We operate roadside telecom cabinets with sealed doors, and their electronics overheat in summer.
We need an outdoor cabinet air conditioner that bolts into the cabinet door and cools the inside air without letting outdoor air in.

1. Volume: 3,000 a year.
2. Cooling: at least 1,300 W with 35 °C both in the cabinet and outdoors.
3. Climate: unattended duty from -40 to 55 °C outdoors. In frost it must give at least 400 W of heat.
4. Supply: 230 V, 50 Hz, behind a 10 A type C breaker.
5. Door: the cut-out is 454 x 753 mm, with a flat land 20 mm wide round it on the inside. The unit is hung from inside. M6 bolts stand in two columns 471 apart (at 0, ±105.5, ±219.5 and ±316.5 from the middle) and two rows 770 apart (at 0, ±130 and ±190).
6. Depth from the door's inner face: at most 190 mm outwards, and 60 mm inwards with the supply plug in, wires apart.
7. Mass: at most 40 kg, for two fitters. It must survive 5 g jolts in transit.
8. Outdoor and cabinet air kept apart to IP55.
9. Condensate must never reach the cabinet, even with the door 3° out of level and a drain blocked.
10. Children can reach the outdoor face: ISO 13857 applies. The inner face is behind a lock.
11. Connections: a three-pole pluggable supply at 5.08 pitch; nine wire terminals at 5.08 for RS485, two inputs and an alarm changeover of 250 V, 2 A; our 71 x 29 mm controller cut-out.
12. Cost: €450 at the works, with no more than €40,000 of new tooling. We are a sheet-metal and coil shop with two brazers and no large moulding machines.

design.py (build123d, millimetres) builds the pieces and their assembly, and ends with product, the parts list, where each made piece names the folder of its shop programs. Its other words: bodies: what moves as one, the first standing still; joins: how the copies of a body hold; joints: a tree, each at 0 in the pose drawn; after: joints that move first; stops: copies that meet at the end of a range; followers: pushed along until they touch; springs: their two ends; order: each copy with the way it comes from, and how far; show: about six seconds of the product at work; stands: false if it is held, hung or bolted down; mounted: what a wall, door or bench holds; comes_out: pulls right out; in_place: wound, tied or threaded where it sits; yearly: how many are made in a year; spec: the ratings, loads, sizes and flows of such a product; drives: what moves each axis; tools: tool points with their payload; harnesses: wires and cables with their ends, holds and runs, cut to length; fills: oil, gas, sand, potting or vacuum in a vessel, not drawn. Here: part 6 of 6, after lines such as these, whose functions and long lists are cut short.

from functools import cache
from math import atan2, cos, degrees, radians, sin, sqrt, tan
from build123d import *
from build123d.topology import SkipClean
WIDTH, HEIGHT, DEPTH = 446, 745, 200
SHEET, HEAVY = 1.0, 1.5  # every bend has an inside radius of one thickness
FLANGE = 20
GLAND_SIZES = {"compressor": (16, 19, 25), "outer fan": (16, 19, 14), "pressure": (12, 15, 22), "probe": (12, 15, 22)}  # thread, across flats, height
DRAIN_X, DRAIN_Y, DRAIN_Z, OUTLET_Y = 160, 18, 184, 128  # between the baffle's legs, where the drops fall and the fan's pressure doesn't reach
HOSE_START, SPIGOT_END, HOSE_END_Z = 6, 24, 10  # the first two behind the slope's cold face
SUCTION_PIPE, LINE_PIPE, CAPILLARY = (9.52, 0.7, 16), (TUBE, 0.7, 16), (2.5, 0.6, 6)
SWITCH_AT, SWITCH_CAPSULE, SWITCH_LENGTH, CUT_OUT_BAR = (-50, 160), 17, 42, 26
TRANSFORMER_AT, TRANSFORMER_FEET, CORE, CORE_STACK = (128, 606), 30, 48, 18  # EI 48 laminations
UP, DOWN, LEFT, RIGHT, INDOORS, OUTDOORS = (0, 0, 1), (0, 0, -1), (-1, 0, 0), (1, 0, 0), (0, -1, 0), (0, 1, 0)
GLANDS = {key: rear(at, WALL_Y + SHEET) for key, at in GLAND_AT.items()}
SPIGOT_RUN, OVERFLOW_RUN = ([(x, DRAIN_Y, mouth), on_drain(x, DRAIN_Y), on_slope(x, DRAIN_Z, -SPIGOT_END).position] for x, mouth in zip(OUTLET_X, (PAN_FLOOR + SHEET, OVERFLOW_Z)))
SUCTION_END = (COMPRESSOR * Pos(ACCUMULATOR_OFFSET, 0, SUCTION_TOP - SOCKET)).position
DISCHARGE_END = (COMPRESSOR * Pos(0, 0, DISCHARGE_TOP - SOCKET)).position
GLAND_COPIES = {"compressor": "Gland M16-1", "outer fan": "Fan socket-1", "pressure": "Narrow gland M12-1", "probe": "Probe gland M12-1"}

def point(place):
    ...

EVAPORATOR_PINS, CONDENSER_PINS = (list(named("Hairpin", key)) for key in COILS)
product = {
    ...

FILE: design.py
    "spec": {
        "size": [WIDTH + 2 * FLANGE, DEPTH + 13, HEIGHT + 2 * FLANGE],
        "grams": 31000,
        "volts": 230, "hz": 50, "amps": 2.9, "watts": 630, "ka": 1.5, "bil_kv": 2.5, "cooling": "forced air",
        "watts_lost": 140,  # in the three motors and the electrical box
        "ip": 55,  # between the outdoor air and the cabinet
        "hot": {"Heater-1": 110},  # its fins, in the inner fan's draught
        "loads": [{"in": copy, "bar": 30} for copy in ("Discharge pipe-1", CONDENSER_PINS[0], "Suction pipe-1")],  # the works' pressure test
        "flows": [
            {"of": "refrigerant R134a", "bar": CUT_OUT_BAR, "in": list(DISCHARGE_END + Vector(0, 0, 4)), "out": list(SUCTION_END + Vector(0, 0, 4)), "bore": CAPILLARY[0] - 2 * CAPILLARY[1]},
            *[{"of": "condensate", "bar": 0, "in": [x, y, z - SHEET], "out": [x, OUTLET_Y, HOSE_END_Z + 2], "bore": 8} for x, y, z in (SPIGOT_RUN[0], OVERFLOW_RUN[0])],
        ],
        "mates": [["Supply header-1", "pluggable 5.08, 3 poles"], ["Box lid-1", "panel cut-out 71 x 29"], ["Side flange-1", "door cut-out 454 x 753"],
                  *[["Partition-1", f"gland hole M{GLAND_SIZES[key][0]}", point(place), OUTDOORS] for key, place in GLANDS.items()],
                  *[[copy, f"gland M{GLAND_SIZES[key][0]}"] for key, copy in GLAND_COPIES.items()],
                  ["Transformer core-1", f"EI core {CORE}"], ["Transformer bobbin-1", f"EI bobbin {CORE}"]],
        "swap": {"pull": INDOORS, "grip": "Side flange-1", "live": False, "tools": True},
    },
}
